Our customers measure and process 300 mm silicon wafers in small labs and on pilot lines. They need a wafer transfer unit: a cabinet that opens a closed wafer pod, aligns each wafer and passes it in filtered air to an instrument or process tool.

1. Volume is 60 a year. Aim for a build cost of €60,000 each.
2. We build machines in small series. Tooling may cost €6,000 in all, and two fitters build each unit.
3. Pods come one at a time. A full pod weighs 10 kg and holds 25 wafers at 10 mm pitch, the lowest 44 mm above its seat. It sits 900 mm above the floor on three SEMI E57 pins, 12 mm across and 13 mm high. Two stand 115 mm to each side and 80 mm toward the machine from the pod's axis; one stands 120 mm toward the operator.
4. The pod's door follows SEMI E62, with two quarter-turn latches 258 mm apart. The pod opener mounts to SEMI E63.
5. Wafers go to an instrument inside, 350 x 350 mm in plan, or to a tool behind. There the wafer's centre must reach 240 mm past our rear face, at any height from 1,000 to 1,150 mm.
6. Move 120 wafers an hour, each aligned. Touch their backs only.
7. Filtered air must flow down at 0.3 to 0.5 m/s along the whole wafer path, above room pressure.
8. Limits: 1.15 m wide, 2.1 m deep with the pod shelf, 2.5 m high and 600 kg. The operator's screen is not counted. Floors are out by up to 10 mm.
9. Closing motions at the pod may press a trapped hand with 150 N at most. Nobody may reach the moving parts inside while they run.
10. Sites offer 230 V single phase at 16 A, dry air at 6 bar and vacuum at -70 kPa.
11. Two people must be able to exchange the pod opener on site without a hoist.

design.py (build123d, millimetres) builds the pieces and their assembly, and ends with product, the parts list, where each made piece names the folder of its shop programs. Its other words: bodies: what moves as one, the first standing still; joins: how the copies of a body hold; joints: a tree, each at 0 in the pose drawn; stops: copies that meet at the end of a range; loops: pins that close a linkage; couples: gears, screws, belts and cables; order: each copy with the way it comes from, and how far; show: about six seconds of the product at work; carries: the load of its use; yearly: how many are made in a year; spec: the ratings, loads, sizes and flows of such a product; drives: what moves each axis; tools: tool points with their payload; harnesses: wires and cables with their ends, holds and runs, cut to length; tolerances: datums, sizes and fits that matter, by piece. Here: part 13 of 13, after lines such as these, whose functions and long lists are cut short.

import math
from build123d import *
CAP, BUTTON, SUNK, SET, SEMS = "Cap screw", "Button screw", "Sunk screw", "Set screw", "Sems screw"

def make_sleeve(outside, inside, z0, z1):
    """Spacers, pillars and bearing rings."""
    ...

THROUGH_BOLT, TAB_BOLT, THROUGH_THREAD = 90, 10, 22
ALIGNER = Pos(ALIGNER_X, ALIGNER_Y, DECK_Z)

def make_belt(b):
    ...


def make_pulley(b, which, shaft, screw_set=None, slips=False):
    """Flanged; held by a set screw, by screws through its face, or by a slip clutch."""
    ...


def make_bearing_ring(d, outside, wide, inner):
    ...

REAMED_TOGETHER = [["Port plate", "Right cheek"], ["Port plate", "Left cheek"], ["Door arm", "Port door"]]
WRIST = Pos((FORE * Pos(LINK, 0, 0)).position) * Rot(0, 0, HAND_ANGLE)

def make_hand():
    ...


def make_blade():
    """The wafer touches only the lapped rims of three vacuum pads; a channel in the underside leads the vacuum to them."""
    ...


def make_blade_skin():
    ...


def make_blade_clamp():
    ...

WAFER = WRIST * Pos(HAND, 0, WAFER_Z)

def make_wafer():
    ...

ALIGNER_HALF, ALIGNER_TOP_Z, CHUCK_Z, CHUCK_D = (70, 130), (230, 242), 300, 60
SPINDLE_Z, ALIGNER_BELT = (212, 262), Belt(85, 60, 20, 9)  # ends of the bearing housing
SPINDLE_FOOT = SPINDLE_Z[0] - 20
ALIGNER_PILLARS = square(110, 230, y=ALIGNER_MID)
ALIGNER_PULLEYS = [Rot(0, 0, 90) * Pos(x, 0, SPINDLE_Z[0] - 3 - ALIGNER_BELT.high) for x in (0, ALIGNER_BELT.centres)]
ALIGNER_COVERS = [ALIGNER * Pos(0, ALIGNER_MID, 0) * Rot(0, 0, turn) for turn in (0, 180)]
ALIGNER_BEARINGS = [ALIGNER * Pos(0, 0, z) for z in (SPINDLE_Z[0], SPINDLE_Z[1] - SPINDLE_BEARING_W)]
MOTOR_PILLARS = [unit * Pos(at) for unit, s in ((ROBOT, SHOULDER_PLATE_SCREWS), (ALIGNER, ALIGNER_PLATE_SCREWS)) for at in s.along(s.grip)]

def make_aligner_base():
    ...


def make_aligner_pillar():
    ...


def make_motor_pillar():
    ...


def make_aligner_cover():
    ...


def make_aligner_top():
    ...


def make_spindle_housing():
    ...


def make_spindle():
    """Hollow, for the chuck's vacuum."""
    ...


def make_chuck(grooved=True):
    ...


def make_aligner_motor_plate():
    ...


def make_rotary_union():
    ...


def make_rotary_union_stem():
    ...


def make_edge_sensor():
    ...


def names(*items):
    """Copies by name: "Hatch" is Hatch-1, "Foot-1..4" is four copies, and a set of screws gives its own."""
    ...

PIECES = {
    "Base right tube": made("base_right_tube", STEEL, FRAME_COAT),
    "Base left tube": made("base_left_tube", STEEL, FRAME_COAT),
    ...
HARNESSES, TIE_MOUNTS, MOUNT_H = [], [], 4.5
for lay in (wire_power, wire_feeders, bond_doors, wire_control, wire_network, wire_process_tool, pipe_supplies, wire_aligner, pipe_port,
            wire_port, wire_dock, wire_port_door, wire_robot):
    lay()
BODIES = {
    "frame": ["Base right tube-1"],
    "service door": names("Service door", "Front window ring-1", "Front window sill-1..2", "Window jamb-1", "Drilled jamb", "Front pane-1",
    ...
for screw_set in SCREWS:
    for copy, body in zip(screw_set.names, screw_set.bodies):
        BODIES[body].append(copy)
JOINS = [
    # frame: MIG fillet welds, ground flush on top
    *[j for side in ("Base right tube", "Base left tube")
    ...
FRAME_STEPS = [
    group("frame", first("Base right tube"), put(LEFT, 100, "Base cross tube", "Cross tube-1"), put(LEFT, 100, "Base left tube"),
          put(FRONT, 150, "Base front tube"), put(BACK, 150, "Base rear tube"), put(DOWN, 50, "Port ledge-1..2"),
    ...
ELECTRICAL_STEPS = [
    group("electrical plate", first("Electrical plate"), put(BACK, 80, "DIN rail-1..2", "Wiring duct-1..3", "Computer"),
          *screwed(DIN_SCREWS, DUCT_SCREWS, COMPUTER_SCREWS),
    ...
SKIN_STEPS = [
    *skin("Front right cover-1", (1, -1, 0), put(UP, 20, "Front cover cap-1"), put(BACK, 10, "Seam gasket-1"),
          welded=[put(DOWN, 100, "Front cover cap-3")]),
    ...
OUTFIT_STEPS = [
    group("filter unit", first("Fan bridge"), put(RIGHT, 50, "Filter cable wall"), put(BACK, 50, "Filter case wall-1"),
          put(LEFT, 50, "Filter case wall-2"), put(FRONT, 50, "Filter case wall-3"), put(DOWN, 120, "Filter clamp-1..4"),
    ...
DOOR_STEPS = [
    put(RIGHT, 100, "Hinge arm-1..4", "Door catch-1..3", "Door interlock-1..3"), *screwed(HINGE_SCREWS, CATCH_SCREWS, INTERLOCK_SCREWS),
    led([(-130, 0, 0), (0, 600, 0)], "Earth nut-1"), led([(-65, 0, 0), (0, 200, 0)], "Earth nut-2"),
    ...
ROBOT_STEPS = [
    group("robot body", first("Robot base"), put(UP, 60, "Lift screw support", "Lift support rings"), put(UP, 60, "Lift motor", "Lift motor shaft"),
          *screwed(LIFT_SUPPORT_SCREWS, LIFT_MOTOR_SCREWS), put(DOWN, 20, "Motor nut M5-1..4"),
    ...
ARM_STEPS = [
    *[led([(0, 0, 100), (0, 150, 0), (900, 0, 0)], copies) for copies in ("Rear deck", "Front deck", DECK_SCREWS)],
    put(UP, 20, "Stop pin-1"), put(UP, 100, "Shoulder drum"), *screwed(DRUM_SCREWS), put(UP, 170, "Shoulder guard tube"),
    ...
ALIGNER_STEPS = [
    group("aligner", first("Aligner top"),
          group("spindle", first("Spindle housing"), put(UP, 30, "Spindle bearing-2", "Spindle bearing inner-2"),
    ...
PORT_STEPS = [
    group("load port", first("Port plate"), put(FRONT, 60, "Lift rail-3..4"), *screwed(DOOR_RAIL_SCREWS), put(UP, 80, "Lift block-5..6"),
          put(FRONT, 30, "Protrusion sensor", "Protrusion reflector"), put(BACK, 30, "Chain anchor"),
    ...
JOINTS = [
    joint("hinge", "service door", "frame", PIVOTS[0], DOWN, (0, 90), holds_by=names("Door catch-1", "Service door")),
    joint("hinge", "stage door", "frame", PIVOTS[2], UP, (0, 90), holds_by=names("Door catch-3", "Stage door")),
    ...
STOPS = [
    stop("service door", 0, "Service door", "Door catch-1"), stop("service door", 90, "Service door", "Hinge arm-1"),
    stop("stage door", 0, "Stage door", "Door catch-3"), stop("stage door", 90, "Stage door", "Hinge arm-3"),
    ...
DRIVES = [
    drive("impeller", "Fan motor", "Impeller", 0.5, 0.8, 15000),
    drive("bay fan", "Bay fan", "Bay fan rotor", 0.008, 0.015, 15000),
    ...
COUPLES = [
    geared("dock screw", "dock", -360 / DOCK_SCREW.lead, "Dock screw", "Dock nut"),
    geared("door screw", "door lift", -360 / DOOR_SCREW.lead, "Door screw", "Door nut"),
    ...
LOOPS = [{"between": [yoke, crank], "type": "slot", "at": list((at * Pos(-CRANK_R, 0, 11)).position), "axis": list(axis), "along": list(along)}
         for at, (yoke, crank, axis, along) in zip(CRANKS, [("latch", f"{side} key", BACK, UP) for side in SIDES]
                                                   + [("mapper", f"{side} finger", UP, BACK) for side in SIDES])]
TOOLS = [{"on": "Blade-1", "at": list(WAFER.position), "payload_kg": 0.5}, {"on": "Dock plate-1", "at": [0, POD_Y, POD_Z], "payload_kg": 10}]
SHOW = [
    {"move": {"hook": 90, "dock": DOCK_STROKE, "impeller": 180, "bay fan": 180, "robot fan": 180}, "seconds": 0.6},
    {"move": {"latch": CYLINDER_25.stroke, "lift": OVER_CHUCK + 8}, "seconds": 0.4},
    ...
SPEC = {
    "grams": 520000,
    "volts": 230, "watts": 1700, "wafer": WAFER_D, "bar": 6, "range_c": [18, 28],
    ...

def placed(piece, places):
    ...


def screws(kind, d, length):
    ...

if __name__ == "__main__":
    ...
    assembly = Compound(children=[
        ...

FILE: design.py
        WRIST * make_hand(),  # Hand-1
        WRIST * make_blade(),  # Blade-1
        WRIST * make_blade_skin(),  # Blade skin-1
        WRIST * make_blade_clamp(),  # Blade clamp-1
        WAFER * make_wafer(),  # Wafer-1
        ALIGNER * make_aligner_base(),  # Aligner base-1
        *placed(make_aligner_pillar(), [ALIGNER * Pos(x, y, 10) for x, y, _ in ALIGNER_PILLARS]),  # Aligner pillar
        *placed(make_motor_pillar(), MOTOR_PILLARS),  # Motor pillar
        *placed(make_aligner_cover(), ALIGNER_COVERS),  # Aligner cover
        ALIGNER * make_aligner_top(),  # Aligner top-1
        ALIGNER * make_spindle_housing(),  # Spindle housing-1
        *placed(make_bearing_ring(12, 28, 8, False), ALIGNER_BEARINGS),  # Spindle bearing
        *placed(make_bearing_ring(12, 28, 8, True), ALIGNER_BEARINGS),  # Spindle bearing inner
        ALIGNER * make_sleeve(16, 12.05, SPINDLE_Z[0] - 3, SPINDLE_Z[0]),  # Spindle spacer-1
        ALIGNER * Rot(0, 0, 90) * make_spindle(),  # Spindle-1
        ALIGNER * Pos(0, 0, CHUCK_Z) * make_chuck(),  # Chuck-1
        ALIGNER * ALIGNER_PULLEYS[0] * make_pulley(ALIGNER_BELT, 0, 12),  # Spindle pulley-1
        ALIGNER * ALIGNER_PULLEYS[1] * make_pulley(ALIGNER_BELT, 1, 5),  # Aligner motor pulley-1
        ALIGNER * ALIGNER_PULLEYS[0] * make_belt(ALIGNER_BELT),  # Aligner belt-1
        ALIGNER * make_aligner_motor_plate(),  # Aligner motor plate-1
        ALIGNER * Pos(0, 0, SPINDLE_FOOT) * make_rotary_union(),  # Rotary union-1
        ALIGNER * Pos(0, 0, SPINDLE_FOOT) * make_rotary_union_stem(),  # Rotary union stem-1
        ALIGNER * make_edge_sensor(),  # Edge sensor-1
        *screws(BUTTON, 4, 6),  # Button screw M4x6
        *screws(BUTTON, 4, 8),  # Button screw M4x8
        *screws(BUTTON, 4, 10),  # Button screw M4x10
        *screws(BUTTON, 5, 10),  # Button screw M5x10
        *screws(CAP, 3, 8),  # Cap screw M3x8
        *screws(CAP, 3, 10),  # Cap screw M3x10
        *screws(CAP, 3, 12),  # Cap screw M3x12
        *screws(CAP, 3, 16),  # Cap screw M3x16
        *screws(CAP, 4, 10),  # Cap screw M4x10
        *screws(CAP, 4, 14),  # Cap screw M4x14
        *screws(CAP, 4, 20),  # Cap screw M4x20
        *screws(CAP, 4, 25),  # Cap screw M4x25
        *screws(CAP, 4, 40),  # Cap screw M4x40
        *screws(CAP, 5, 16),  # Cap screw M5x16
        *screws(CAP, 5, 20),  # Cap screw M5x20
        *screws(CAP, 5, 25),  # Cap screw M5x25
        *screws(CAP, 6, 20),  # Cap screw M6x20
        *screws(CAP, 6, 30),  # Cap screw M6x30
        *screws(CAP, 8, 40),  # Cap screw M8x40
        *screws(CAP, 8, 65),  # Cap screw M8x65
        *screws(SEMS, 5, TAB_BOLT),  # Sems screw M5x10
        *screws(SEMS, 5, THROUGH_BOLT),  # Sems screw M5x90
        *screws(SET, 3, 3),  # Set screw M3x3
        *screws(SUNK, 3, 12),  # Sunk screw M3x12
        *screws(SUNK, 4, 20),  # Sunk screw M4x20
        *screws(SUNK, 5, 20),  # Sunk screw M5x20
    ])

product = {
    "name": "Single-port EFEM wafer transfer unit",
    "yearly": 60,
    "pieces": PIECES,
    "bodies": BODIES,
    "joins": JOINS,
    "joints": JOINTS,
    "stops": STOPS,
    "loops": LOOPS,
    "couples": COUPLES,
    "drives": DRIVES,
    "tools": TOOLS,
    "carries": [{"on": names("Pod pin-1..3"), "newtons": 100}],
    "harnesses": HARNESSES,
    "order": [*FRAME_STEPS, *SKIN_STEPS, *ROBOT_STEPS, *PORT_STEPS, *ELECTRICAL_STEPS, *ALIGNER_STEPS, *ARM_STEPS, *OUTFIT_STEPS, *DOOR_STEPS],
    "show": SHOW,
    "spec": SPEC,
    "tolerances": {"together": REAMED_TOGETHER},
}
